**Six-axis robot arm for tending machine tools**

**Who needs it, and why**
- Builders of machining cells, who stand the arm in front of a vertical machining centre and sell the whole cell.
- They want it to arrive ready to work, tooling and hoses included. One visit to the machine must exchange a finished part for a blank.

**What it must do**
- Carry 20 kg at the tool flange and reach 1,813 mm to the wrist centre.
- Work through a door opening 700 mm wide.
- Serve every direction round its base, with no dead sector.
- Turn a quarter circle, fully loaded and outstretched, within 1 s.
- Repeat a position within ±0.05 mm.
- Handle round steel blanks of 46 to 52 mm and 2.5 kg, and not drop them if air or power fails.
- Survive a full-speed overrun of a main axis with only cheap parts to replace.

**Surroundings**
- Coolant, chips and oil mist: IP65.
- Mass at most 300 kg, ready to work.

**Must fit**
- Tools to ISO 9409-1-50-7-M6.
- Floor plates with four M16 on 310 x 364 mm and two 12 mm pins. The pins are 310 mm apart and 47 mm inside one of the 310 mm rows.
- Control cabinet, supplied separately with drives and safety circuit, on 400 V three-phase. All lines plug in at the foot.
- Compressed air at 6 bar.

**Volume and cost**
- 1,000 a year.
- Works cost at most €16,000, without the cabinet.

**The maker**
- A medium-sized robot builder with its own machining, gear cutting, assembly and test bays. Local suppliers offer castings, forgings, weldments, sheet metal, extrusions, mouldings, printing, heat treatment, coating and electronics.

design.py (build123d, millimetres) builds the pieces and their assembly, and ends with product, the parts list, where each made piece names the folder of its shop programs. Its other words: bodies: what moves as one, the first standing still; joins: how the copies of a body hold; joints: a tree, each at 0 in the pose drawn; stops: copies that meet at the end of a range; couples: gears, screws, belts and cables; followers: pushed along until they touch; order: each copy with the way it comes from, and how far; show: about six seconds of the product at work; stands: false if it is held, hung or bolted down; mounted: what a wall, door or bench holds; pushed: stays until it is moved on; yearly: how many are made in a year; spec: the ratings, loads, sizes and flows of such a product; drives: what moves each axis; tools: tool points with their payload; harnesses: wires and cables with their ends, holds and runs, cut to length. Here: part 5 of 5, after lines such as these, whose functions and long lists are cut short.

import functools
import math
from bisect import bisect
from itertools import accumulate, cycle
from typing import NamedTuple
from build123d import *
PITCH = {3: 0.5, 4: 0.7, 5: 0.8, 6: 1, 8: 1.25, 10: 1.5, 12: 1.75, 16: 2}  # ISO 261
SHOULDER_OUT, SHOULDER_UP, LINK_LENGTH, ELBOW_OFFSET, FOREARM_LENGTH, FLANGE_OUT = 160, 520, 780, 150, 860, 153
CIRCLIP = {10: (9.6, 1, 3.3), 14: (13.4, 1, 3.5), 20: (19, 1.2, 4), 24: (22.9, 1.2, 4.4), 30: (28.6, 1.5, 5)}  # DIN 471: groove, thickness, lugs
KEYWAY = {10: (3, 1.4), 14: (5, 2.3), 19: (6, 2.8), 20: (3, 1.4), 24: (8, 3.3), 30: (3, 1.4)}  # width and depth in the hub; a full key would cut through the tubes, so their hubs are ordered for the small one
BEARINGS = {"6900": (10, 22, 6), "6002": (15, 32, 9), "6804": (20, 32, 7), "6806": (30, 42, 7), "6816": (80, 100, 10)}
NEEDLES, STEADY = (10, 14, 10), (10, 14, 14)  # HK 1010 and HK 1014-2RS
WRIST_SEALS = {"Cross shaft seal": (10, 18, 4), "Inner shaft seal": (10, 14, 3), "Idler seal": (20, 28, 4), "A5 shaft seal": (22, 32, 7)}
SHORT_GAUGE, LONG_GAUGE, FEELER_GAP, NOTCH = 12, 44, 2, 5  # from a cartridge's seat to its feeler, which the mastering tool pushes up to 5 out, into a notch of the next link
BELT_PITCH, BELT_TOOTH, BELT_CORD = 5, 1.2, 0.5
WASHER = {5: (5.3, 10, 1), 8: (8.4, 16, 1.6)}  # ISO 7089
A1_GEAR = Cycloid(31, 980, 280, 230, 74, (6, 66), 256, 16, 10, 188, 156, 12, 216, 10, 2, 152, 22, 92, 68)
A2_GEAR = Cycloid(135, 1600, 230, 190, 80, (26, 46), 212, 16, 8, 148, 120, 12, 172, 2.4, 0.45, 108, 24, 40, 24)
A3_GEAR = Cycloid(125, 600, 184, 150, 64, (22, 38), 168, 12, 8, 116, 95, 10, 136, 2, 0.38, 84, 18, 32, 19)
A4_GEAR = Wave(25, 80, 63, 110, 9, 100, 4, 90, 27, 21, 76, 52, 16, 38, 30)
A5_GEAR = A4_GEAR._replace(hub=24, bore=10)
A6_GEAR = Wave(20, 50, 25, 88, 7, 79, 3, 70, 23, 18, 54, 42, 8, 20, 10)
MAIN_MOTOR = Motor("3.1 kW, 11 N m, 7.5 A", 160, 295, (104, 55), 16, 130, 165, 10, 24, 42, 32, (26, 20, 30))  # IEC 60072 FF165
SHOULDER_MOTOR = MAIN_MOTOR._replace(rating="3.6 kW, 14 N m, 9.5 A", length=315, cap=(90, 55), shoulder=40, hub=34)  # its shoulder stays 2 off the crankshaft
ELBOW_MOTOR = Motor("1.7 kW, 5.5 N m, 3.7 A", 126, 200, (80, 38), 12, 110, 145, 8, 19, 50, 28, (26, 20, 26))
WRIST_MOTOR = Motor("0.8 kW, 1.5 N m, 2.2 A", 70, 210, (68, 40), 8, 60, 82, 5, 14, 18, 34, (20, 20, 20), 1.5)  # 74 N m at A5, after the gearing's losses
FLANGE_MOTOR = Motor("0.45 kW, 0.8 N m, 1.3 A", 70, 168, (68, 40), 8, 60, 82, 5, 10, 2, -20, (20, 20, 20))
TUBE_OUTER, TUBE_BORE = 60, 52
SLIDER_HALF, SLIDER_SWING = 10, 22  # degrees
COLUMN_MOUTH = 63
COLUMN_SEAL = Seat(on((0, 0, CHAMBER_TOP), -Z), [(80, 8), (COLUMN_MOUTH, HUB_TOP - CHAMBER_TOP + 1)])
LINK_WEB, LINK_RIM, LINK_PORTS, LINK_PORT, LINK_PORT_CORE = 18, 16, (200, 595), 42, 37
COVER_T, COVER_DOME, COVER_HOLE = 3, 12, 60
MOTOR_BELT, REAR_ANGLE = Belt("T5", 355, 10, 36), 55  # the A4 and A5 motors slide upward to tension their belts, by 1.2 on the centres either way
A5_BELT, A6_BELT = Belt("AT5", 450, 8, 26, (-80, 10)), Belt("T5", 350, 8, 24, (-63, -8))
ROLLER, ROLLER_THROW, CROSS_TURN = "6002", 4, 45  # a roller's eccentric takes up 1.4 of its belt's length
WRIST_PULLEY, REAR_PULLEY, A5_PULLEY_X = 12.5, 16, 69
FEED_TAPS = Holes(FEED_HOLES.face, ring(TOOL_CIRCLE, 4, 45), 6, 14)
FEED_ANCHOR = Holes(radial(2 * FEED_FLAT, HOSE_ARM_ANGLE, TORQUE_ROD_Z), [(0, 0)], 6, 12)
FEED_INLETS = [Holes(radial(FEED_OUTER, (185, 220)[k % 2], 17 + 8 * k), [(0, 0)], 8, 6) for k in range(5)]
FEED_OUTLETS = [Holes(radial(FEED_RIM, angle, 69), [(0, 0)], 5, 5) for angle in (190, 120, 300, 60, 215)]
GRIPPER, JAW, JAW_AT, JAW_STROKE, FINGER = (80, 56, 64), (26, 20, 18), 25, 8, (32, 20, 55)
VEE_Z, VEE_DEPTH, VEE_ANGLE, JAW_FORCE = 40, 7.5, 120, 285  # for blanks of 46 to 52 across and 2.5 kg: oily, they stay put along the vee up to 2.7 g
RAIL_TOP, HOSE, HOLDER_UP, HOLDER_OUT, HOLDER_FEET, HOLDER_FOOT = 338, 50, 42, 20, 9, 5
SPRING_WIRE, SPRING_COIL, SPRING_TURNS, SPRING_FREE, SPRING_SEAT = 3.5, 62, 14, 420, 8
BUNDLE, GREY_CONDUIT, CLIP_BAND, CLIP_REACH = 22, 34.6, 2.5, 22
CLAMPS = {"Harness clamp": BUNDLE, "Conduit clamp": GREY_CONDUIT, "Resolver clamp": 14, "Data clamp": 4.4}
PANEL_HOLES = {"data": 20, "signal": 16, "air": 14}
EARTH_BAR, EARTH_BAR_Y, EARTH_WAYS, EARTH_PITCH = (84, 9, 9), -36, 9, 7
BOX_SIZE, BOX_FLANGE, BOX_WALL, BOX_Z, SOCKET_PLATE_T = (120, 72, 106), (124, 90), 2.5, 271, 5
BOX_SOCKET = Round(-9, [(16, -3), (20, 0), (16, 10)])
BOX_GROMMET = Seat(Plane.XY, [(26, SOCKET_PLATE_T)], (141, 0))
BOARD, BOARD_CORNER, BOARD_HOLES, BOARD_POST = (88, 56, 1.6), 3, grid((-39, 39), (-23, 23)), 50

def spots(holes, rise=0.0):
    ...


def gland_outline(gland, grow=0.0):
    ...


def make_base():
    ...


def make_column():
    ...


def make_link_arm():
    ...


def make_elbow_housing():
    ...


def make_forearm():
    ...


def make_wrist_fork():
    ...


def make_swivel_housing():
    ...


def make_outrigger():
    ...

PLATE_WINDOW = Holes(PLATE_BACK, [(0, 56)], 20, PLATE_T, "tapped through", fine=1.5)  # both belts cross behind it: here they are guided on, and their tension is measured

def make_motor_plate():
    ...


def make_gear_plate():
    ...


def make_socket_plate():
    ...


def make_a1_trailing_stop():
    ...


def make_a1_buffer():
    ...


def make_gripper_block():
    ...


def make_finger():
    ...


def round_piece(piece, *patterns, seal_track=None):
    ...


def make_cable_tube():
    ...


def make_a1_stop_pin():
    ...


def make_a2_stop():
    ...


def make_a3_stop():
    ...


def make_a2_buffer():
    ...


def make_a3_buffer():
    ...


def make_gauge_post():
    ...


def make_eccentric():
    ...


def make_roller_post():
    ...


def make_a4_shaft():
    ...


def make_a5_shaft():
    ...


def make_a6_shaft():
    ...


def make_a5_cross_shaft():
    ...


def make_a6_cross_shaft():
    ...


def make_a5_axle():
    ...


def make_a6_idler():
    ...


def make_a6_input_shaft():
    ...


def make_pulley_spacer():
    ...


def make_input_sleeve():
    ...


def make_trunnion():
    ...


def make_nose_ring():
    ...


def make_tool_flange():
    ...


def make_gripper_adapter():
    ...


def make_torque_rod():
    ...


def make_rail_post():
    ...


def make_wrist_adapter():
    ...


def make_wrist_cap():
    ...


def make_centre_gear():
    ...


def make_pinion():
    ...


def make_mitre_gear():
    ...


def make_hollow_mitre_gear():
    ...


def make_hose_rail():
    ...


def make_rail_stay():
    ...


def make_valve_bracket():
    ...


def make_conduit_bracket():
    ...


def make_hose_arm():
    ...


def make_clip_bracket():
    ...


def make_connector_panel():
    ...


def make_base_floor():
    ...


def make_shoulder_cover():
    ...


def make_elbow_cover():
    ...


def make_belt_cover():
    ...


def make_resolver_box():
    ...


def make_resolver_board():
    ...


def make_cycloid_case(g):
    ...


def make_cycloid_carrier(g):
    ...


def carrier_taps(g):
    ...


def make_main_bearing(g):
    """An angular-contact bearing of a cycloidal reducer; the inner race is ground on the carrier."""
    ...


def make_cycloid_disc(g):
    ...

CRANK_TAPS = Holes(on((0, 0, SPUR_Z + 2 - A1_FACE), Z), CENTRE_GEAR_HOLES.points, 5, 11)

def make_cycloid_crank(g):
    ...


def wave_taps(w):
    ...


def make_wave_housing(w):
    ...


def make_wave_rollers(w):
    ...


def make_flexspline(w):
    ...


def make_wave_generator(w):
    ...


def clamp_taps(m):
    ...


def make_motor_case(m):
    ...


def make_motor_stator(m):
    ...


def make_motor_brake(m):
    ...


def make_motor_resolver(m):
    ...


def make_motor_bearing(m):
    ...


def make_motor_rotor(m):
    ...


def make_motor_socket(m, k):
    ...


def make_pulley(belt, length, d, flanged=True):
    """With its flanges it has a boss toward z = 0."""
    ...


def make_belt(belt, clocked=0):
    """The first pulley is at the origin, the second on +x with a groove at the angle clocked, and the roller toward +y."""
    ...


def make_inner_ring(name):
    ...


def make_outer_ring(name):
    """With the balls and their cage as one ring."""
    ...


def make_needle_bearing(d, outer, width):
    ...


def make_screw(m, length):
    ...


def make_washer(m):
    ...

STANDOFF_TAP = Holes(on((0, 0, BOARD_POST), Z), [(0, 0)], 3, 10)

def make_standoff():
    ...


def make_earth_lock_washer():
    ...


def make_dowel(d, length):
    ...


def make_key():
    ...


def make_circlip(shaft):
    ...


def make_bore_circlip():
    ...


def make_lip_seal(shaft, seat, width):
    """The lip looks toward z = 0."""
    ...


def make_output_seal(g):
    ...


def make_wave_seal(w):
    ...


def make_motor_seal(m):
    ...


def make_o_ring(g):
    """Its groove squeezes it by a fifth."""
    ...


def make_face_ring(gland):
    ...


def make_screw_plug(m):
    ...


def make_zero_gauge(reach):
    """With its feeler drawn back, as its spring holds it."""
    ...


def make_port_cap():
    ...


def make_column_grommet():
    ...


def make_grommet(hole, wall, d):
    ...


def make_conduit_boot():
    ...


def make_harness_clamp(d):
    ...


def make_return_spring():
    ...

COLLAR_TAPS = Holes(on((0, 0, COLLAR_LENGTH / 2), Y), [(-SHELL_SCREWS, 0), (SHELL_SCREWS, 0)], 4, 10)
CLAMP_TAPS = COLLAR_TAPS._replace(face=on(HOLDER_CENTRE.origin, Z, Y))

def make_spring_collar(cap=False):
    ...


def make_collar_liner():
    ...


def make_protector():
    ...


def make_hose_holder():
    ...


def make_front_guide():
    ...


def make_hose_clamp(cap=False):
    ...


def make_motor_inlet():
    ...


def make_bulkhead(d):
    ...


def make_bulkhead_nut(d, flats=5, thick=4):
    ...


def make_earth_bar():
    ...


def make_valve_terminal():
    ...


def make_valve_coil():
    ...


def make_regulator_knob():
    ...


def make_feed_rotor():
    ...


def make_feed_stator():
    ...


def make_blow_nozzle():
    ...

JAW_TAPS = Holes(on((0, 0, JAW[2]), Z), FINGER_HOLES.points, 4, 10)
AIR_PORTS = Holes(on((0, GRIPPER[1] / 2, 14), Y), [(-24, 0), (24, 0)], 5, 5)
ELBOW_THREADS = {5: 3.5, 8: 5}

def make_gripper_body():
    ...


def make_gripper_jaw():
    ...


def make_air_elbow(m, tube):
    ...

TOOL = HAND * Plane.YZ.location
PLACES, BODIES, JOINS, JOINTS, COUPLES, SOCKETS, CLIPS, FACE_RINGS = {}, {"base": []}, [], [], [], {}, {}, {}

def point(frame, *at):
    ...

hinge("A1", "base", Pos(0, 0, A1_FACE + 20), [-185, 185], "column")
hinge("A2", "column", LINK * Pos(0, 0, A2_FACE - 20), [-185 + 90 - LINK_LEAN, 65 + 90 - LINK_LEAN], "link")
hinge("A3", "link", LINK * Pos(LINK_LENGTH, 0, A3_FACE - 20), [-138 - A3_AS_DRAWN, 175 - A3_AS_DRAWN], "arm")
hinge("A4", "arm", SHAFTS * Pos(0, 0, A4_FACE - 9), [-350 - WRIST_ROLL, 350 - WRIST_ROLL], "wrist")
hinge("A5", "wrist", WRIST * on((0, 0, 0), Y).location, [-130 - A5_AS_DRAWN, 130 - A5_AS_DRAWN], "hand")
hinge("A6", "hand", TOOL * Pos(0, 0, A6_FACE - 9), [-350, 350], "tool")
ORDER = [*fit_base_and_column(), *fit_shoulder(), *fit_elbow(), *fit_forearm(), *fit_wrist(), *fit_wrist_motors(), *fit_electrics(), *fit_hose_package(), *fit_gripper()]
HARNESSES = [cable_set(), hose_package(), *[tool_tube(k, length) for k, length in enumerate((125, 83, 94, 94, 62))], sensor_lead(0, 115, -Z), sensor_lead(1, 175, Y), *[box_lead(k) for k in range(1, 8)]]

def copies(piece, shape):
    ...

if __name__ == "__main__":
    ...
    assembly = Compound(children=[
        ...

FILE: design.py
        *copies("A1 crankshaft", make_cycloid_crank(A1_GEAR)),  # A1 crankshaft
        *copies("A1 cycloid disc", make_cycloid_disc(A1_GEAR)),  # A1 cycloid disc
        *copies("Centre gear", make_centre_gear()),  # Centre gear
        *copies("A1 stop pin", make_a1_stop_pin()),  # A1 stop pin
        *copies("Column", make_column()),  # Column
        *copies("Tube seal", make_lip_seal(TUBE_OUTER, *COLUMN_SEAL.steps[0])),  # Tube seal
        *copies("A1 O-ring", make_o_ring(A1_GEAR)),  # A1 O-ring
        *copies("Base", make_base()),  # Base
        *copies("Cable tube", make_cable_tube()),  # Cable tube
        *copies("Base O-ring", make_face_ring(FACE_RINGS["Base O-ring"])),  # Base O-ring
        *copies("A1 trailing stop", make_a1_trailing_stop()),  # A1 trailing stop
        *copies("A1 buffer", make_a1_buffer()),  # A1 buffer
        *copies("Washer M8", make_washer(8)),  # Washer M8
        *copies("Earth bolt", make_screw(8, 12)),  # Earth bolt
        *copies("Oil plug", make_screw_plug(10)),  # Oil plug
        *copies("Long zero gauge", make_zero_gauge(LONG_GAUGE)),  # Long zero gauge
        *copies("Zero gauge", make_zero_gauge(SHORT_GAUGE)),  # Zero gauge
        *copies("A2 stop", make_a2_stop()),  # A2 stop
        *copies("A2 buffer", make_a2_buffer()),  # A2 buffer
        *copies("Main motor case", make_motor_case(MAIN_MOTOR)),  # Main motor case
        *copies("Main motor stator", make_motor_stator(MAIN_MOTOR)),  # Main motor stator
        *copies("Main motor brake", make_motor_brake(MAIN_MOTOR)),  # Main motor brake
        *copies("Main motor resolver", make_motor_resolver(MAIN_MOTOR)),  # Main motor resolver
        *copies("Main motor seal", make_motor_seal(MAIN_MOTOR)),  # Main motor seal
        *copies("Main motor bearing", make_motor_bearing(MAIN_MOTOR)),  # Main motor bearing
        *copies("Main motor power socket", make_motor_socket(MAIN_MOTOR, 0)),  # Main motor power socket
        *copies("Main motor resolver socket", make_motor_socket(MAIN_MOTOR, 1)),  # Main motor resolver socket
        *copies("Main motor rotor", make_motor_rotor(MAIN_MOTOR)),  # Main motor rotor
        *copies("Pinion", make_pinion()),  # Pinion
        *copies("Circlip 24", make_circlip(24)),  # Circlip 24
        *copies("A2 reducer case", make_cycloid_case(A2_GEAR)),  # A2 reducer case
        *copies("A2 reducer carrier", make_cycloid_carrier(A2_GEAR)),  # A2 reducer carrier
        *copies("A2 main bearing", make_main_bearing(A2_GEAR)),  # A2 main bearing
        *copies("A2 output seal", make_output_seal(A2_GEAR)),  # A2 output seal
        *copies("A2 crankshaft", make_cycloid_crank(A2_GEAR)),  # A2 crankshaft
        *copies("A2 cycloid disc", make_cycloid_disc(A2_GEAR)),  # A2 cycloid disc
        *copies("A2 O-ring", make_o_ring(A2_GEAR)),  # A2 O-ring
        *copies("Main motor O-ring", make_face_ring(FACE_RINGS["Main motor O-ring"])),  # Main motor O-ring
        *copies("Shoulder motor case", make_motor_case(SHOULDER_MOTOR)),  # Shoulder motor case
        *copies("Shoulder motor stator", make_motor_stator(SHOULDER_MOTOR)),  # Shoulder motor stator
        *copies("Shoulder motor brake", make_motor_brake(SHOULDER_MOTOR)),  # Shoulder motor brake
        *copies("Shoulder motor resolver", make_motor_resolver(SHOULDER_MOTOR)),  # Shoulder motor resolver
        *copies("Shoulder motor seal", make_motor_seal(SHOULDER_MOTOR)),  # Shoulder motor seal
        *copies("Shoulder motor bearing", make_motor_bearing(SHOULDER_MOTOR)),  # Shoulder motor bearing
        *copies("Shoulder motor power socket", make_motor_socket(SHOULDER_MOTOR, 0)),  # Shoulder motor power socket
        *copies("Shoulder motor resolver socket", make_motor_socket(SHOULDER_MOTOR, 1)),  # Shoulder motor resolver socket
        *copies("Shoulder motor rotor", make_motor_rotor(SHOULDER_MOTOR)),  # Shoulder motor rotor
        *copies("Link arm", make_link_arm()),  # Link arm
        *copies("A3 stop", make_a3_stop()),  # A3 stop
        *copies("A3 buffer", make_a3_buffer()),  # A3 buffer
        *copies("Gauge post", make_gauge_post()),  # Gauge post
        *copies("Earth lock washer", make_earth_lock_washer()),  # Earth lock washer
        *copies("Earth screw", make_screw(5, 8)),  # Earth screw
        *copies("A3 reducer case", make_cycloid_case(A3_GEAR)),  # A3 reducer case
        *copies("A3 reducer carrier", make_cycloid_carrier(A3_GEAR)),  # A3 reducer carrier
        *copies("A3 main bearing", make_main_bearing(A3_GEAR)),  # A3 main bearing
        *copies("A3 output seal", make_output_seal(A3_GEAR)),  # A3 output seal
        *copies("A3 crankshaft", make_cycloid_crank(A3_GEAR)),  # A3 crankshaft
        *copies("A3 cycloid disc", make_cycloid_disc(A3_GEAR)),  # A3 cycloid disc
        *copies("A3 O-ring", make_o_ring(A3_GEAR)),  # A3 O-ring
        *copies("Elbow housing", make_elbow_housing()),  # Elbow housing
        *copies("Elbow motor O-ring", make_face_ring(FACE_RINGS["Elbow motor O-ring"])),  # Elbow motor O-ring
        *copies("Elbow motor case", make_motor_case(ELBOW_MOTOR)),  # Elbow motor case
        *copies("Elbow motor stator", make_motor_stator(ELBOW_MOTOR)),  # Elbow motor stator
        *copies("Elbow motor brake", make_motor_brake(ELBOW_MOTOR)),  # Elbow motor brake
        *copies("Elbow motor resolver", make_motor_resolver(ELBOW_MOTOR)),  # Elbow motor resolver
        *copies("Elbow motor seal", make_motor_seal(ELBOW_MOTOR)),  # Elbow motor seal
        *copies("Elbow motor bearing", make_motor_bearing(ELBOW_MOTOR)),  # Elbow motor bearing
        *copies("Elbow motor power socket", make_motor_socket(ELBOW_MOTOR, 0)),  # Elbow motor power socket
        *copies("Elbow motor resolver socket", make_motor_socket(ELBOW_MOTOR, 1)),  # Elbow motor resolver socket
        *copies("Elbow motor rotor", make_motor_rotor(ELBOW_MOTOR)),  # Elbow motor rotor
        *copies("Dowel 4x16", make_dowel(4, 16)),  # Dowel 4x16
        *copies("A4 shaft", make_a4_shaft()),  # A4 shaft
        *copies("Key", make_key()),  # Key
        *copies("Wrist adapter", make_wrist_adapter()),  # Wrist adapter
        *copies("Bearing 6804 inner ring", make_inner_ring("6804")),  # Bearing 6804 inner ring
        *copies("Bearing 6804 outer ring", make_outer_ring("6804")),  # Bearing 6804 outer ring
        *copies("Bore circlip", make_bore_circlip()),  # Bore circlip
        *copies("A5 shaft", make_a5_shaft()),  # A5 shaft
        *copies("Steady bearing", make_needle_bearing(*STEADY)),  # Steady bearing
        *copies("Needle bearing", make_needle_bearing(*NEEDLES)),  # Needle bearing
        *copies("A5 shaft seal", make_lip_seal(*WRIST_SEALS["A5 shaft seal"])),  # A5 shaft seal
        *copies("Inner shaft seal", make_lip_seal(*WRIST_SEALS["Inner shaft seal"])),  # Inner shaft seal
        *copies("Cross shaft seal", make_lip_seal(*WRIST_SEALS["Cross shaft seal"])),  # Cross shaft seal
        *copies("Idler seal", make_lip_seal(*WRIST_SEALS["Idler seal"])),  # Idler seal
        *copies("Hollow mitre gear", make_hollow_mitre_gear()),  # Hollow mitre gear
        *copies("Circlip 20", make_circlip(20)),  # Circlip 20
        *copies("A6 shaft", make_a6_shaft()),  # A6 shaft
        *copies("Circlip 10", make_circlip(10)),  # Circlip 10
        *copies("Mitre gear", make_mitre_gear()),  # Mitre gear
        *copies("Bearing 6900 inner ring", make_inner_ring("6900")),  # Bearing 6900 inner ring
        *copies("Bearing 6900 outer ring", make_outer_ring("6900")),  # Bearing 6900 outer ring
        *copies("Forearm", make_forearm()),  # Forearm
        *copies("Bearing 6806 inner ring", make_inner_ring("6806")),  # Bearing 6806 inner ring
        *copies("Bearing 6806 outer ring", make_outer_ring("6806")),  # Bearing 6806 outer ring
        *copies("A4 reducer housing", make_wave_housing(A4_GEAR)),  # A4 reducer housing
        *copies("A4 crossed rollers", make_wave_rollers(A4_GEAR)),  # A4 crossed rollers
        *copies("A4 flexspline", make_flexspline(A4_GEAR)),  # A4 flexspline
        *copies("A4 wave generator", make_wave_generator(A4_GEAR)),  # A4 wave generator
        *copies("A4 output seal", make_wave_seal(A4_GEAR)),  # A4 output seal
        *copies("Wrist fork", make_wrist_fork()),  # Wrist fork
        *copies("Gear plate", make_gear_plate()),  # Gear plate
        *copies("A5 cross shaft", make_a5_cross_shaft()),  # A5 cross shaft
        *copies("Pulley spacer", make_pulley_spacer()),  # Pulley spacer
        *copies("Wrist pulley", make_pulley(A5_BELT, WRIST_PULLEY, 10)),  # Wrist pulley
        *copies("A6 pulley", make_pulley(A6_BELT, WRIST_PULLEY, 10)),  # A6 pulley
        *copies("A6 cross shaft", make_a6_cross_shaft()),  # A6 cross shaft
        *copies("Input sleeve", make_input_sleeve()),  # Input sleeve
        *copies("A6 input shaft", make_a6_input_shaft()),  # A6 input shaft
        *copies("Trunnion", make_trunnion()),  # Trunnion
        *copies("A6 idler", make_a6_idler()),  # A6 idler
        *copies("A5 reducer housing", make_wave_housing(A5_GEAR)),  # A5 reducer housing
        *copies("A5 crossed rollers", make_wave_rollers(A5_GEAR)),  # A5 crossed rollers
        *copies("A5 flexspline", make_flexspline(A5_GEAR)),  # A5 flexspline
        *copies("A5 wave generator", make_wave_generator(A5_GEAR)),  # A5 wave generator
        *copies("A5 output seal", make_wave_seal(A5_GEAR)),  # A5 output seal
        *copies("A5 axle", make_a5_axle()),  # A5 axle
        *copies("Swivel housing", make_swivel_housing()),  # Swivel housing
        *copies("Bearing 6816 inner ring", make_inner_ring("6816")),  # Bearing 6816 inner ring
        *copies("Bearing 6816 outer ring", make_outer_ring("6816")),  # Bearing 6816 outer ring
        *copies("A6 reducer housing", make_wave_housing(A6_GEAR)),  # A6 reducer housing
        *copies("A6 crossed rollers", make_wave_rollers(A6_GEAR)),  # A6 crossed rollers
        *copies("A6 flexspline", make_flexspline(A6_GEAR)),  # A6 flexspline
        *copies("A6 wave generator", make_wave_generator(A6_GEAR)),  # A6 wave generator
        *copies("A6 output seal", make_wave_seal(A6_GEAR)),  # A6 output seal
        *copies("Nose ring", make_nose_ring()),  # Nose ring
        *copies("Tool flange", make_tool_flange()),  # Tool flange
        *copies("A6 belt", make_belt(A6_BELT)),  # A6 belt
        *copies("Idler pulley", make_pulley(A6_BELT, WRIST_PULLEY, 20)),  # Idler pulley
        *copies("A5 belt", make_belt(A5_BELT, CROSS_TURN)),  # A5 belt
        *copies("Roller post", make_roller_post()),  # Roller post
        *copies("Eccentric", make_eccentric()),  # Eccentric
        *copies("Bearing 6002 inner ring", make_inner_ring(ROLLER)),  # Bearing 6002 inner ring
        *copies("Bearing 6002 outer ring", make_outer_ring(ROLLER)),  # Bearing 6002 outer ring
        *copies("Belt cover O-ring", make_face_ring(FACE_RINGS["Belt cover O-ring"])),  # Belt cover O-ring
        *copies("Wrist cap O-ring", make_face_ring(FACE_RINGS["Wrist cap O-ring"])),  # Wrist cap O-ring
        *copies("Belt cover", make_belt_cover()),  # Belt cover
        *copies("Wrist cap", make_wrist_cap()),  # Wrist cap
        *copies("A4 pulley", make_pulley(MOTOR_BELT, REAR_PULLEY, 30)),  # A4 pulley
        *copies("Circlip 30", make_circlip(30)),  # Circlip 30
        *copies("Motor belt", make_belt(MOTOR_BELT)),  # Motor belt
        *copies("Wrist motor case", make_motor_case(WRIST_MOTOR)),  # Wrist motor case
        *copies("Wrist motor stator", make_motor_stator(WRIST_MOTOR)),  # Wrist motor stator
        *copies("Wrist motor brake", make_motor_brake(WRIST_MOTOR)),  # Wrist motor brake
        *copies("Wrist motor resolver", make_motor_resolver(WRIST_MOTOR)),  # Wrist motor resolver
        *copies("Wrist motor seal", make_motor_seal(WRIST_MOTOR)),  # Wrist motor seal
        *copies("Wrist motor bearing", make_motor_bearing(WRIST_MOTOR)),  # Wrist motor bearing
        *copies("Wrist motor power socket", make_motor_socket(WRIST_MOTOR, 0)),  # Wrist motor power socket
        *copies("Wrist motor resolver socket", make_motor_socket(WRIST_MOTOR, 1)),  # Wrist motor resolver socket
        *copies("Wrist motor rotor", make_motor_rotor(WRIST_MOTOR)),  # Wrist motor rotor
        *copies("Motor pulley", make_pulley(MOTOR_BELT, WRIST_MOTOR.hub, WRIST_MOTOR.shaft, flanged=False)),  # Motor pulley
        *copies("Circlip 14", make_circlip(14)),  # Circlip 14
        *copies("A5 pulley", make_pulley(MOTOR_BELT, REAR_PULLEY, 20)),  # A5 pulley
        *copies("Motor plate", make_motor_plate()),  # Motor plate
        *copies("Washer M5", make_washer(5)),  # Washer M5
        *copies("Window plug", make_screw_plug(PLATE_WINDOW.d)),  # Window plug
        *copies("Flange motor case", make_motor_case(FLANGE_MOTOR)),  # Flange motor case
        *copies("Flange motor stator", make_motor_stator(FLANGE_MOTOR)),  # Flange motor stator
        *copies("Flange motor brake", make_motor_brake(FLANGE_MOTOR)),  # Flange motor brake
        *copies("Flange motor resolver", make_motor_resolver(FLANGE_MOTOR)),  # Flange motor resolver
        *copies("Flange motor seal", make_motor_seal(FLANGE_MOTOR)),  # Flange motor seal
        *copies("Flange motor bearing", make_motor_bearing(FLANGE_MOTOR)),  # Flange motor bearing
        *copies("Flange motor power socket", make_motor_socket(FLANGE_MOTOR, 0)),  # Flange motor power socket
        *copies("Flange motor resolver socket", make_motor_socket(FLANGE_MOTOR, 1)),  # Flange motor resolver socket
        *copies("Flange motor rotor", make_motor_rotor(FLANGE_MOTOR)),  # Flange motor rotor
        *copies("Connector panel", make_connector_panel()),  # Connector panel
        *copies("Base floor", make_base_floor()),  # Base floor
        *copies("Motor inlet", make_motor_inlet()),  # Motor inlet
        *copies("Clip bracket", make_clip_bracket()),  # Clip bracket
        *copies("Earth bar", make_earth_bar()),  # Earth bar
        *copies("Panel O-ring", make_face_ring(FACE_RINGS["Panel O-ring"])),  # Panel O-ring
        *copies("Harness clamp", make_harness_clamp(CLAMPS["Harness clamp"])),  # Harness clamp
        *copies("Conduit clamp", make_harness_clamp(GREY_CONDUIT)),  # Conduit clamp
        *copies("Resolver clamp", make_harness_clamp(CLAMPS["Resolver clamp"])),  # Resolver clamp
        *copies("Data clamp", make_harness_clamp(CLAMPS["Data clamp"])),  # Data clamp
        *copies("Data inlet", make_bulkhead(PANEL_HOLES["data"])),  # Data inlet
        *copies("Data inlet nut", make_bulkhead_nut(PANEL_HOLES["data"])),  # Data inlet nut
        *copies("Signal inlet", make_bulkhead(PANEL_HOLES["signal"])),  # Signal inlet
        *copies("Signal inlet nut", make_bulkhead_nut(PANEL_HOLES["signal"])),  # Signal inlet nut
        *copies("Air inlet", make_bulkhead(PANEL_HOLES["air"])),  # Air inlet
        *copies("Air inlet nut", make_bulkhead_nut(PANEL_HOLES["air"])),  # Air inlet nut
        *copies("Resolver box", make_resolver_box()),  # Resolver box
        *copies("Resolver board", make_resolver_board()),  # Resolver board
        *copies("Socket plate", make_socket_plate()),  # Socket plate
        *copies("Resolver socket", round_piece(BOX_SOCKET)),  # Resolver socket
        *copies("Data socket", round_piece(BOX_SOCKET)),  # Data socket
        *copies("Socket nut", make_bulkhead_nut(16, 3, 3)),  # Socket nut
        *copies("Standoff", make_standoff()),  # Standoff
        *copies("Box grommet", make_grommet(*BOX_GROMMET.steps[0], 15)),  # Box grommet
        *copies("Column grommet", make_column_grommet()),  # Column grommet
        *copies("Port cap", make_port_cap()),  # Port cap
        *copies("Shoulder cover O-ring", make_face_ring(FACE_RINGS["Shoulder cover O-ring"])),  # Shoulder cover O-ring
        *copies("Elbow cover O-ring", make_face_ring(FACE_RINGS["Elbow cover O-ring"])),  # Elbow cover O-ring
        *copies("Shoulder cover", make_shoulder_cover()),  # Shoulder cover
        *copies("Conduit boot", make_conduit_boot()),  # Conduit boot
        *copies("Elbow cover", make_elbow_cover()),  # Elbow cover
        *copies("Valve bracket", make_valve_bracket()),  # Valve bracket

        *copies("Valve terminal", make_valve_terminal()),  # Valve terminal
        *copies("Valve coil", make_valve_coil()),  # Valve coil
        *copies("Regulator knob", make_regulator_knob()),  # Regulator knob
        *copies("Conduit bracket", make_conduit_bracket()),  # Conduit bracket
        *copies("Box O-ring", make_face_ring(FACE_RINGS["Box O-ring"])),  # Box O-ring
        *copies("Hose holder", make_hose_holder()),  # Hose holder
        *copies("Protector", make_protector()),  # Protector
        *copies("Hose clamp", make_hose_clamp()),  # Hose clamp
        *copies("Hose clamp cap", make_hose_clamp(cap=True)),  # Hose clamp cap
        *copies("Rail post", make_rail_post()),  # Rail post
        *copies("Hose rail", make_hose_rail()),  # Hose rail
        *copies("Rail stay", make_rail_stay()),  # Rail stay
        *copies("Outrigger", make_outrigger()),  # Outrigger
        *copies("Front guide", make_front_guide()),  # Front guide
        *copies("Return spring", make_return_spring()),  # Return spring
        *copies("Spring collar", make_spring_collar()),  # Spring collar
        *copies("Spring collar cap", make_spring_collar(cap=True)),  # Spring collar cap
        *copies("Collar liner", make_collar_liner()),  # Collar liner
        *copies("Dowel 6x12", make_dowel(6, 12)),  # Dowel 6x12
        *copies("Gripper adapter", make_gripper_adapter()),  # Gripper adapter
        *copies("Gripper block", make_gripper_block()),  # Gripper block
        *copies("Gripper body", make_gripper_body()),  # Gripper body
        *copies("Gripper jaw", make_gripper_jaw()),  # Gripper jaw
        *copies("Finger", make_finger()),  # Finger
        *copies("Air elbow", make_air_elbow(5, 6)),  # Air elbow
        *copies("Hose arm", make_hose_arm()),  # Hose arm
        *copies("Torque rod", make_torque_rod()),  # Torque rod
        *copies("Feed-through rotor", make_feed_rotor()),  # Feed-through rotor
        *copies("Feed-through stator", make_feed_stator()),  # Feed-through stator
        *copies("Inlet elbow", make_air_elbow(8, 8)),  # Inlet elbow
        *copies("Blow nozzle", make_blow_nozzle()),  # Blow nozzle
        *copies("Screw M3x8", make_screw(3, 8)),  # Screw M3x8
        *copies("Screw M3x10", make_screw(3, 10)),  # Screw M3x10
        *copies("Screw M3x20", make_screw(3, 20)),  # Screw M3x20
        *copies("Screw M4x8", make_screw(4, 8)),  # Screw M4x8
        *copies("Screw M4x10", make_screw(4, 10)),  # Screw M4x10
        *copies("Screw M4x12", make_screw(4, 12)),  # Screw M4x12
        *copies("Screw M4x14", make_screw(4, 14)),  # Screw M4x14
        *copies("Screw M4x16", make_screw(4, 16)),  # Screw M4x16
        *copies("Screw M4x20", make_screw(4, 20)),  # Screw M4x20
        *copies("Screw M4x25", make_screw(4, 25)),  # Screw M4x25
        *copies("Screw M4x40", make_screw(4, 40)),  # Screw M4x40
        *copies("Screw M5x8", make_screw(5, 8)),  # Screw M5x8
        *copies("Screw M5x10", make_screw(5, 10)),  # Screw M5x10
        *copies("Screw M5x12", make_screw(5, 12)),  # Screw M5x12
        *copies("Screw M5x16", make_screw(5, 16)),  # Screw M5x16
        *copies("Screw M5x20", make_screw(5, 20)),  # Screw M5x20
        *copies("Screw M5x25", make_screw(5, 25)),  # Screw M5x25
        *copies("Screw M5x30", make_screw(5, 30)),  # Screw M5x30
        *copies("Screw M5x45", make_screw(5, 45)),  # Screw M5x45
        *copies("Screw M5x80", make_screw(5, 80)),  # Screw M5x80
        *copies("Screw M6x30", make_screw(6, 30)),  # Screw M6x30
        *copies("Screw M6x60", make_screw(6, 60)),  # Screw M6x60
        *copies("Screw M6x130", make_screw(6, 130)),  # Screw M6x130
        *copies("Screw M8x30", make_screw(8, 30)),  # Screw M8x30
        *copies("Screw M8x35", make_screw(8, 35)),  # Screw M8x35
        *copies("Screw M8x80", make_screw(8, 80)),  # Screw M8x80
        *copies("Screw M10x30", make_screw(10, 30)),  # Screw M10x30
        *copies("Screw M10x35", make_screw(10, 35)),  # Screw M10x35
        *copies("Screw M10x60", make_screw(10, 60)),  # Screw M10x60
        *copies("Screw M12x30", make_screw(12, 30)),  # Screw M12x30
        *copies("Screw M12x35", make_screw(12, 35)),  # Screw M12x35
        *copies("Screw M16x50", make_screw(16, 50)),  # Screw M16x50
    ])


ORANGE, GREY, BLACK = "#f7941d paint", "#3c434d paint", "#1c1d20 paint"
GRIPPER_UNIT = f"parallel gripper with double-acting air cylinder, bore 40, {JAW_STROKE} mm a jaw, {2 * JAW_FORCE} N at 6 bar, grip-keeping spring 200 N, two-point jaw sensor"
VALVE_UNIT = "valve terminal, IO-Link, two bistable 5/2 double-solenoid valves and one 3/2 valve, 24 V DC 2 W, regulator with gauge, check valve and pressure switch at the inlet, two M8 inputs, push-in 6 mm at the inlet and 8 mm at the outlets"
FEED_UNIT = "rotary feed-through for robot tools, five air passages for 10 bar, slip ring with eight ways for 24 V 1 A on M8 sockets, 120 rpm"


def made(material, finish, *names):
    return {name: {"folder": name.lower().replace(" ", "_"), "material": material, "finish": finish} for name in names}


def bought(what, material, finish, grams, **more):
    return {"bought": what, "material": material, "finish": finish, "grams": grams, **more}


def tapped(*patterns):
    return [{"male": False, "d": h.d, "pitch": h.pitch, "from": point(at), "to": point(at, 0, 0, -h.depth)} for h in patterns for at in spots(h)]


def thread(d, pitch, length, male=True):
    return [{"male": male, "d": d, "pitch": pitch, "from": [0, 0, 0], "to": [0, 0, -length]}]


def cycloid_pieces(axis, g, grams):
    what = f"cycloidal reducer {g.torque} N m, {g.lobes} to 1, oil bath" + (", hollow" if g is A1_GEAR else "")
    return {f"{axis} reducer case": bought(what, "alloy steel", "#2b2f33 paint", round(0.36 * grams)), f"{axis} reducer carrier": bought(what, "alloy steel", "bright steel", round(0.34 * grams), threads=tapped(carrier_taps(g))),
            f"{axis} main bearing": bought(what, "bearing steel", "bright steel", round(0.035 * grams)), f"{axis} cycloid disc": bought(what, "bearing steel", "grey steel", round(0.095 * grams)),
            f"{axis} crankshaft": bought(what, "bearing steel", "bright steel", round(0.04 * grams), threads=tapped(CRANK_TAPS) if g is A1_GEAR else []),
            f"{axis} output seal": {"bought": what, "material": "rubber FKM", "finish": "black rubber"}, f"{axis} O-ring": bought(f"O-ring {g.pilot - 4} x 2, FKM", "rubber FKM", "black rubber", 4)}


def hub(d):
    return "bore {} H7, keyway {} x {} to order".format(d, *KEYWAY[d])


def wave_pieces(axis, w, grams):
    what = f"strain wave reducer, sealed unit {w.size}, {w.ratio} to 1, {w.torque} N m, {hub(w.bore)}"
    return {f"{axis} output seal": {"bought": what, "material": "rubber FKM", "finish": "black rubber"},
            f"{axis} reducer housing": bought(what, "alloy steel", "grey steel", round(0.58 * grams)), f"{axis} crossed rollers": bought(what, "bearing steel", "bright steel", round(0.02 * grams)),
            f"{axis} flexspline": bought(what, "alloy steel", "bright steel", round(0.24 * grams), threads=tapped(wave_taps(w))), f"{axis} wave generator": bought(what, "bearing steel", "bright steel", round(0.16 * grams))}


def motor_pieces(kind, m, grams):
    what = f"AC servo motor {m.side} square, 400 V, {m.rating}, with 24 V brake and resolver"
    parts = [("case", "aluminium", BLACK, 0.25), ("stator", "copper", "copper", 0.38), ("rotor", "steel", "bright steel", 0.2), ("brake", "steel", "blackened steel", 0.12), ("resolver", "steel", "grey steel", 0.015),
             ("power socket", "zinc", "nickel", 0.008), ("resolver socket", "zinc", "nickel", 0.007)]
    return {f"{kind} motor seal": {"bought": what, "material": "rubber FKM", "finish": "black rubber"},
            **{f"{kind} motor {part}": bought(what, material, finish, round(share * grams), threads=tapped(clamp_taps(m)) if part == "case" else []) for part, material, finish, share in parts},
            f"{kind} motor bearing": {"bought": what, "material": "bearing steel", "finish": "bright steel"}}


PIECES = {
    **made("ductile iron", GREY, "Base"),
    **made("ductile iron", ORANGE, "Column", "Link arm"),
    **made("aluminium A356", ORANGE, "Elbow housing", "Forearm", "Wrist fork", "Swivel housing"),
    **made("aluminium 6061-T6", ORANGE, "Motor plate", "Wrist cap", "Nose ring"),
    **made("aluminium 7075-T6", ORANGE, "Wrist adapter"),
    **made("aluminium 6061-T6", "aluminium", "Gear plate", "Input sleeve", "Gripper block", "Rail post", "Torque rod"),
    **made("aluminium 7075-T6", "aluminium", "Trunnion"),
    **made("aluminium 6061-T6", "black anodised aluminium", "Gripper adapter", "Socket plate"),
    **made("steel C45", "bright steel", "Cable tube", "A4 shaft", "A5 shaft", "A6 idler", "Pulley spacer", "Eccentric", "Roller post"),
    **made("steel C45", "blackened steel", "Gauge post"),
    **made("hardened shaft steel", "bright steel", "A6 shaft", "A5 cross shaft", "A6 cross shaft", "A5 axle", "A6 input shaft"),
    **made("case-hardening steel 16MnCr5", "grey steel", "Centre gear", "Pinion", "Mitre gear", "Hollow mitre gear"),
    **made("alloy steel 42CrMo4", "blackened steel", "Tool flange", "Finger", "A1 stop pin", "A1 trailing stop", "A2 stop", "A3 stop"),
    **made("structural steel S355", BLACK, "Hose rail", "Valve bracket", "Conduit bracket", "Hose arm"),
    **made("structural steel S355", "#8d9094 paint", "Rail stay"),
    **made("aluminium A356", BLACK, "Outrigger"),
    **made("mild steel S235", BLACK, "Clip bracket"),
    **made("structural steel S355", GREY, "Connector panel", "Base floor"),
    **made("PA6-GF30", "#f7941d plastic", "Shoulder cover", "Elbow cover", "Belt cover"),
    **made("PA6-GF30", "black plastic", "Resolver box"),
    **made("PA6", "black plastic", "A1 buffer", "A2 buffer", "A3 buffer"),
    **made("FR4", "green", "Resolver board"),
    **cycloid_pieces("A1", A1_GEAR, 23000), **cycloid_pieces("A2", A2_GEAR, 17000), **cycloid_pieces("A3", A3_GEAR, 8500),
    **wave_pieces("A4", A4_GEAR, 1700), **wave_pieces("A5", A5_GEAR, 1800), **wave_pieces("A6", A6_GEAR, 950),
    **motor_pieces("Main", MAIN_MOTOR, 15000), **motor_pieces("Shoulder", SHOULDER_MOTOR, 16500), **motor_pieces("Elbow", ELBOW_MOTOR, 8000), **motor_pieces("Wrist", WRIST_MOTOR, 2800), **motor_pieces("Flange", FLANGE_MOTOR, 2200),
    # Screws are class 12.9 and go in with thread locker, which also seals the holes that go through a wall; the metal joint faces of the arm and wrist that have no O-ring get flange sealant
    **{name: {"bought": "ISO4762 " + name.split()[1], "finish": "blackened steel"} for name in PLACES if name.startswith("Screw")},
    **{name: {"bought": "ISO2338 " + name.split()[1]} for name in PLACES if name.startswith("Dowel")},
    **{f"Washer M{m}": {"bought": f"ISO7089 M{m}"} for m in WASHER},
    **{f"Bearing {name} {part} ring": {"bought": f"BEARING {name}"} for name in ("6900", "6002", "6804") for part in ("inner", "outer")},
    **{f"Bearing {name} {part} ring": {"bought": "thin section bearing {} x {} x {}, radial, sealed, play C3".format(*BEARINGS[name]), "material": "bearing steel", "finish": "bright steel"} for name in ("6806", "6816") for part in ("inner", "outer")},
    **{f"Circlip {d}": {"bought": f"shaft circlip DIN 471 {d} x {size[1]}", "material": "spring steel", "finish": "blackened spring steel", "flexible": True} for d, size in CIRCLIP.items()},
    "Bore circlip": bought("bore circlip DIN 472 32 x 1.2", "spring steel", "blackened spring steel", 2, flexible=True),
    "Needle bearing": bought("drawn cup needle bearing HK1010, 10 x 14 x 10", "bearing steel", "bright steel", 4),
    "Steady bearing": bought("drawn cup needle bearing HK1014-2RS, 10 x 14 x 14, sealed, greased for life", "bearing steel", "bright steel", 5),
    "Key": bought("parallel key DIN6885 A 3 x 3 x 10, steel C45", "steel C45", "bright steel", 0.7),
    **{name: bought(f"timing pulley {belt.profile}, {belt.teeth} teeth, {belt.width} mm belt, {hub(d)}", "aluminium 6061", "aluminium", grams) for name, belt, d, grams in
       (("Wrist pulley", A5_BELT, 10, 36), ("A6 pulley", A6_BELT, 10, 30), ("Idler pulley", A6_BELT, 20, 23), ("A4 pulley", MOTOR_BELT, 30, 63), ("A5 pulley", MOTOR_BELT, 20, 76))},
    "Motor pulley": bought(f"timing pulley T5, {MOTOR_BELT.teeth} teeth, {WRIST_MOTOR.hub} wide, no flanges, {hub(WRIST_MOTOR.shaft)}", "aluminium 6061", "aluminium", 200),
    **{name: bought(f"timing belt {belt.profile}, {belt.width} wide, endless, {belt.length} long, {belt.length // BELT_PITCH} teeth", "rubber", "black rubber", 9, flexible=True)
       for name, belt in (("Motor belt", MOTOR_BELT), ("A5 belt", A5_BELT), ("A6 belt", A6_BELT))},
    "Tube seal": bought("rotary shaft seal 60 x 80 x 8, type A, FKM", "rubber FKM", "black rubber", 39),
    **{name: {"bought": "rotary shaft seal {} x {} x {}, FKM".format(*size), "material": "rubber FKM", "finish": "black rubber"} for name, size in WRIST_SEALS.items()},
    "Oil plug": bought("screw plug DIN908 M10x1, magnetic, with sealing ring", "steel", "zinc steel", 7, threads=thread(10, 1, 8)),
    "Window plug": bought("screw plug DIN908 M20x1.5, with sealing ring", "steel", "zinc steel", 42, threads=thread(20, 1.5, 14)),
    **{name: bought(f"mastering gauge cartridge M8 with cap, sprung feeler {reach} long", "steel", "blackened steel", grams, threads=thread(8, 1.25, 8))
       for name, reach, grams in (("Zero gauge", SHORT_GAUGE, 15), ("Long zero gauge", LONG_GAUGE, 18))},
    "Port cap": bought(f"sealing plug for a {LINK_PORT} bore, NBR", "rubber NBR", "black rubber", 8),
    "Column grommet": bought(f"split sealing grommet, hole {COLUMN_MOUTH}, with a greased lip for {BUNDLE} mm, NBR", "rubber NBR", "black rubber", 33),
    **{name: bought(f"O-ring {gland_outline(g).outer_wire().length / math.pi - g.cord:.0f} x {g.cord}, FKM", "rubber FKM", "black rubber", 2) for name, g in FACE_RINGS.items()},
    "Conduit boot": bought(f"split bell-mouth grommet with swivel ring for corrugated conduit 26, hole {COVER_HOLE}", "rubber", "black rubber", 65),
    "Box grommet": bought("split strain-relief grommet, hole 26", "rubber", "black rubber", 10),
    **{name: {"bought": f"rubber-lined steel cable clamp, {d} mm, band 15 wide, M5", "material": "steel", "finish": "zinc steel"} for name, d in CLAMPS.items()},
    "Protector": bought("protector ring for corrugated conduit 29, with a rib that locks in a corrugation", "rubber", "black rubber", 70),
    "Hose holder": bought(f"sliding holder for conduit, trumpet bore {HOSE}, with foot", "PA6", "black plastic", 70),
    "Front guide": bought(f"sliding holder for conduit, trumpet bore {HOSE}, with foot and spring seat", "PA6", "black plastic", 70),
    "Spring collar": bought("spring holder for corrugated conduit 29, shell with brass inserts", "PA6", "black plastic", 110, threads=tapped(COLLAR_TAPS)),
    "Spring collar cap": bought("spring holder for corrugated conduit 29, cap", "PA6", "black plastic", 105),
    "Collar liner": bought("spring holder for corrugated conduit 29, slit and ribbed liner", "rubber", "black rubber", 80),
    "Hose clamp": bought("end clamp for corrugated conduit 29, ribbed shell with foot and brass inserts", "PA6", "black plastic", 45, threads=tapped(CLAMP_TAPS)),
    "Hose clamp cap": bought("end clamp for corrugated conduit 29, ribbed cap", "PA6", "black plastic", 32),
    "Return spring": bought(f"compression spring, wire {SPRING_WIRE}, {SPRING_COIL + SPRING_WIRE} outside, free length {SPRING_FREE}, {SPRING_TURNS} coils, open ends", "spring steel", "bright steel", 208),
    "Earth screw": {"bought": "ISO4762 M5x8", "finish": "zinc steel"},
    "Earth lock washer": bought("toothed lock washer DIN 6797 A 5.3", "spring steel", "zinc steel", 0.2),
    "Earth bolt": {"bought": "ISO4762 M8x12", "finish": "zinc steel"},
    "Earth bar": bought(f"earth terminal bar, {EARTH_WAYS} ways, to 6 mm2", "brass", "brass", 52),
    "Standoff": bought(f"hexagon standoff M3 x {BOARD_POST}, male-female", "brass", "nickel", 10, threads=thread(3, 0.5, SOCKET_PLATE_T) + tapped(STANDOFF_TAP)),
    **{name: bought(f"panel socket M12 A, {poles} poles, rear mounting, screened, IP67, with O-ring and wires", "brass", "nickel", 21, threads=thread(16, 1.5, -10)) for name, poles in (("Resolver socket", 8), ("Data socket", 4))},
    "Socket nut": bought("flat lock nut M16 x 1.5", "brass", "nickel", 3, threads=thread(16, 1.5, -3, False)),
    "Motor inlet": bought("heavy-duty bulkhead socket, size 16 B, 40 poles and leading earth contact, 500 V, 16 A, with gasket", "aluminium", "grey paint", 260),
    **{f"{port.capitalize()} inlet{part}": bought(what + (", its lock nut" if part else ""), "brass", "nickel", 6 if part else 35, threads=thread(PANEL_HOLES[port], 1, -4 if part else 13, not part))
       for port, what in (("data", "panel socket M17, 4 poles"), ("signal", "panel socket M12 A, 4 poles"), ("air", "push-in bulkhead fitting, 6 mm tube")) for part in ("", " nut")},
    "Valve terminal": bought(VALVE_UNIT, "aluminium", "aluminium", 620),
    "Valve coil": bought(VALVE_UNIT, "copper", "black plastic", 50),
    "Regulator knob": bought(VALVE_UNIT, "PA6", "black plastic", 12),
    "Feed-through rotor": bought(FEED_UNIT, "aluminium", "black anodised aluminium", 1250, threads=tapped(FEED_TAPS, *FEED_OUTLETS)),
    "Feed-through stator": bought(FEED_UNIT, "aluminium", "aluminium", 700, threads=tapped(FEED_ANCHOR, *FEED_INLETS)),
    "Blow nozzle": bought("blow nozzle on a bent 8 mm pipe, swivel foot M8, push-in 6 mm", "brass", "black paint", 60, threads=thread(8, 1.25, 10)),
    "Gripper body": bought(GRIPPER_UNIT, "aluminium", "aluminium", 700, threads=tapped(AIR_PORTS)),
    "Gripper jaw": bought(GRIPPER_UNIT, "steel", "bright steel", 75, threads=tapped(JAW_TAPS)),
    **{name: bought(f"push-in elbow M{m}, {tube} mm tube, 10 bar", "brass", "nickel", grams, threads=thread(m, PITCH[m], ELBOW_THREADS[m])) for name, m, tube, grams in (("Air elbow", 5, 6, 8), ("Inlet elbow", 8, 8, 15))},
}

product = {
    "name": "Six-axis machine-tending robot, 20 kg, 1813 mm",
    "yearly": 1000,
    "pieces": PIECES,
    "bodies": BODIES,
    "joins": JOINS,
    "joints": JOINTS,
    "stops": [{"joint": "trailing stop", "at": at, "between": ["A1 trailing stop-1", f"A1 buffer-{k}"]} for k, at in enumerate((-SLIDER_SWING, SLIDER_SWING), 1)],
    "followers": [{"joint": "trailing stop", "between": ["A1 trailing stop-1", "A1 stop pin-1"], "pushed": True}],
    "couples": COUPLES,
    "drives": [
        {"joint": "A1", "by": ["Main motor stator-1", "Main motor rotor-1"], "rated": 980, "peak": 2450, "speed": 200, "brake": True},
        {"joint": "A2", "by": ["Shoulder motor stator-1", "Shoulder motor rotor-1"], "rated": 1570, "peak": 3900, "speed": 175, "brake": True},
        {"joint": "A3", "by": ["Elbow motor stator-1", "Elbow motor rotor-1"], "rated": 580, "peak": 1450, "speed": 190, "brake": True},
        {"joint": "A4", "by": ["Wrist motor stator-1", "Wrist motor rotor-1"], "rated": 63, "peak": 137, "speed": 430, "brake": True},
        {"joint": "A5", "by": ["Wrist motor stator-2", "Wrist motor rotor-2"], "rated": 63, "peak": 137, "speed": 430, "brake": True, "with": "A4"},
        {"joint": "A6", "by": ["Flange motor stator-1", "Flange motor rotor-1"], "rated": 25, "peak": 56, "speed": 630, "brake": True, "with": "A4"},  # and with A5
        # One piston moves both jaws of a gripper; each jaw is listed with its half of the force
        *[{"joint": f"jaw {k + 1}", "by": [f"Gripper body-{k // 2 + 1}", f"Gripper jaw-{k + 1}"], "rated": JAW_FORCE, "peak": JAW_FORCE, "speed": 150} for k in range(4)],
    ],
    "tools": [{"on": "Tool flange-1", "at": point(TOOL, 0, 0, FLANGE_OUT), "payload_kg": 20}],
    "harnesses": HARNESSES,
    "order": ORDER,
    "stands": False,
    "mounted": ["Base-1"],
    "show": [
        {"move": {"A2": 3, "A3": 2, "A5": -5, "A6": -90}, "seconds": 0.6},
        {"move": {"jaw 3": -JAW_STROKE, "jaw 4": -JAW_STROKE}, "seconds": 0.3},
        {"move": {"A2": -32, "A3": 38, "A5": -6}, "seconds": 1},
        {"move": {"A1": -90, "A2": -2, "A3": 22, "A4": 15, "A5": -20, "A6": -105}, "seconds": 1.5},
        {"move": {"jaw 1": -JAW_STROKE, "jaw 2": -JAW_STROKE, "jaw 3": 0, "jaw 4": 0}, "seconds": 0.3},
        {"move": {"A1": 0, "A2": -32, "A3": 24, "A4": -15, "A5": 8, "A6": 100}, "seconds": 1.5},
        {"move": {"A2": 0, "A3": 0, "A4": 0, "A5": 0, "A6": 0}, "seconds": 1},
        {"move": {"jaw 1": 0, "jaw 2": 0}, "seconds": 0.3},
    ],
    "spec": {"grams": 257000, "volts": 400, "ip": 65, "mates": [["Tool flange-1", "PCD 50"]], "loads": [{"on": "Tool flange-1", "newtons": 200}]},
}
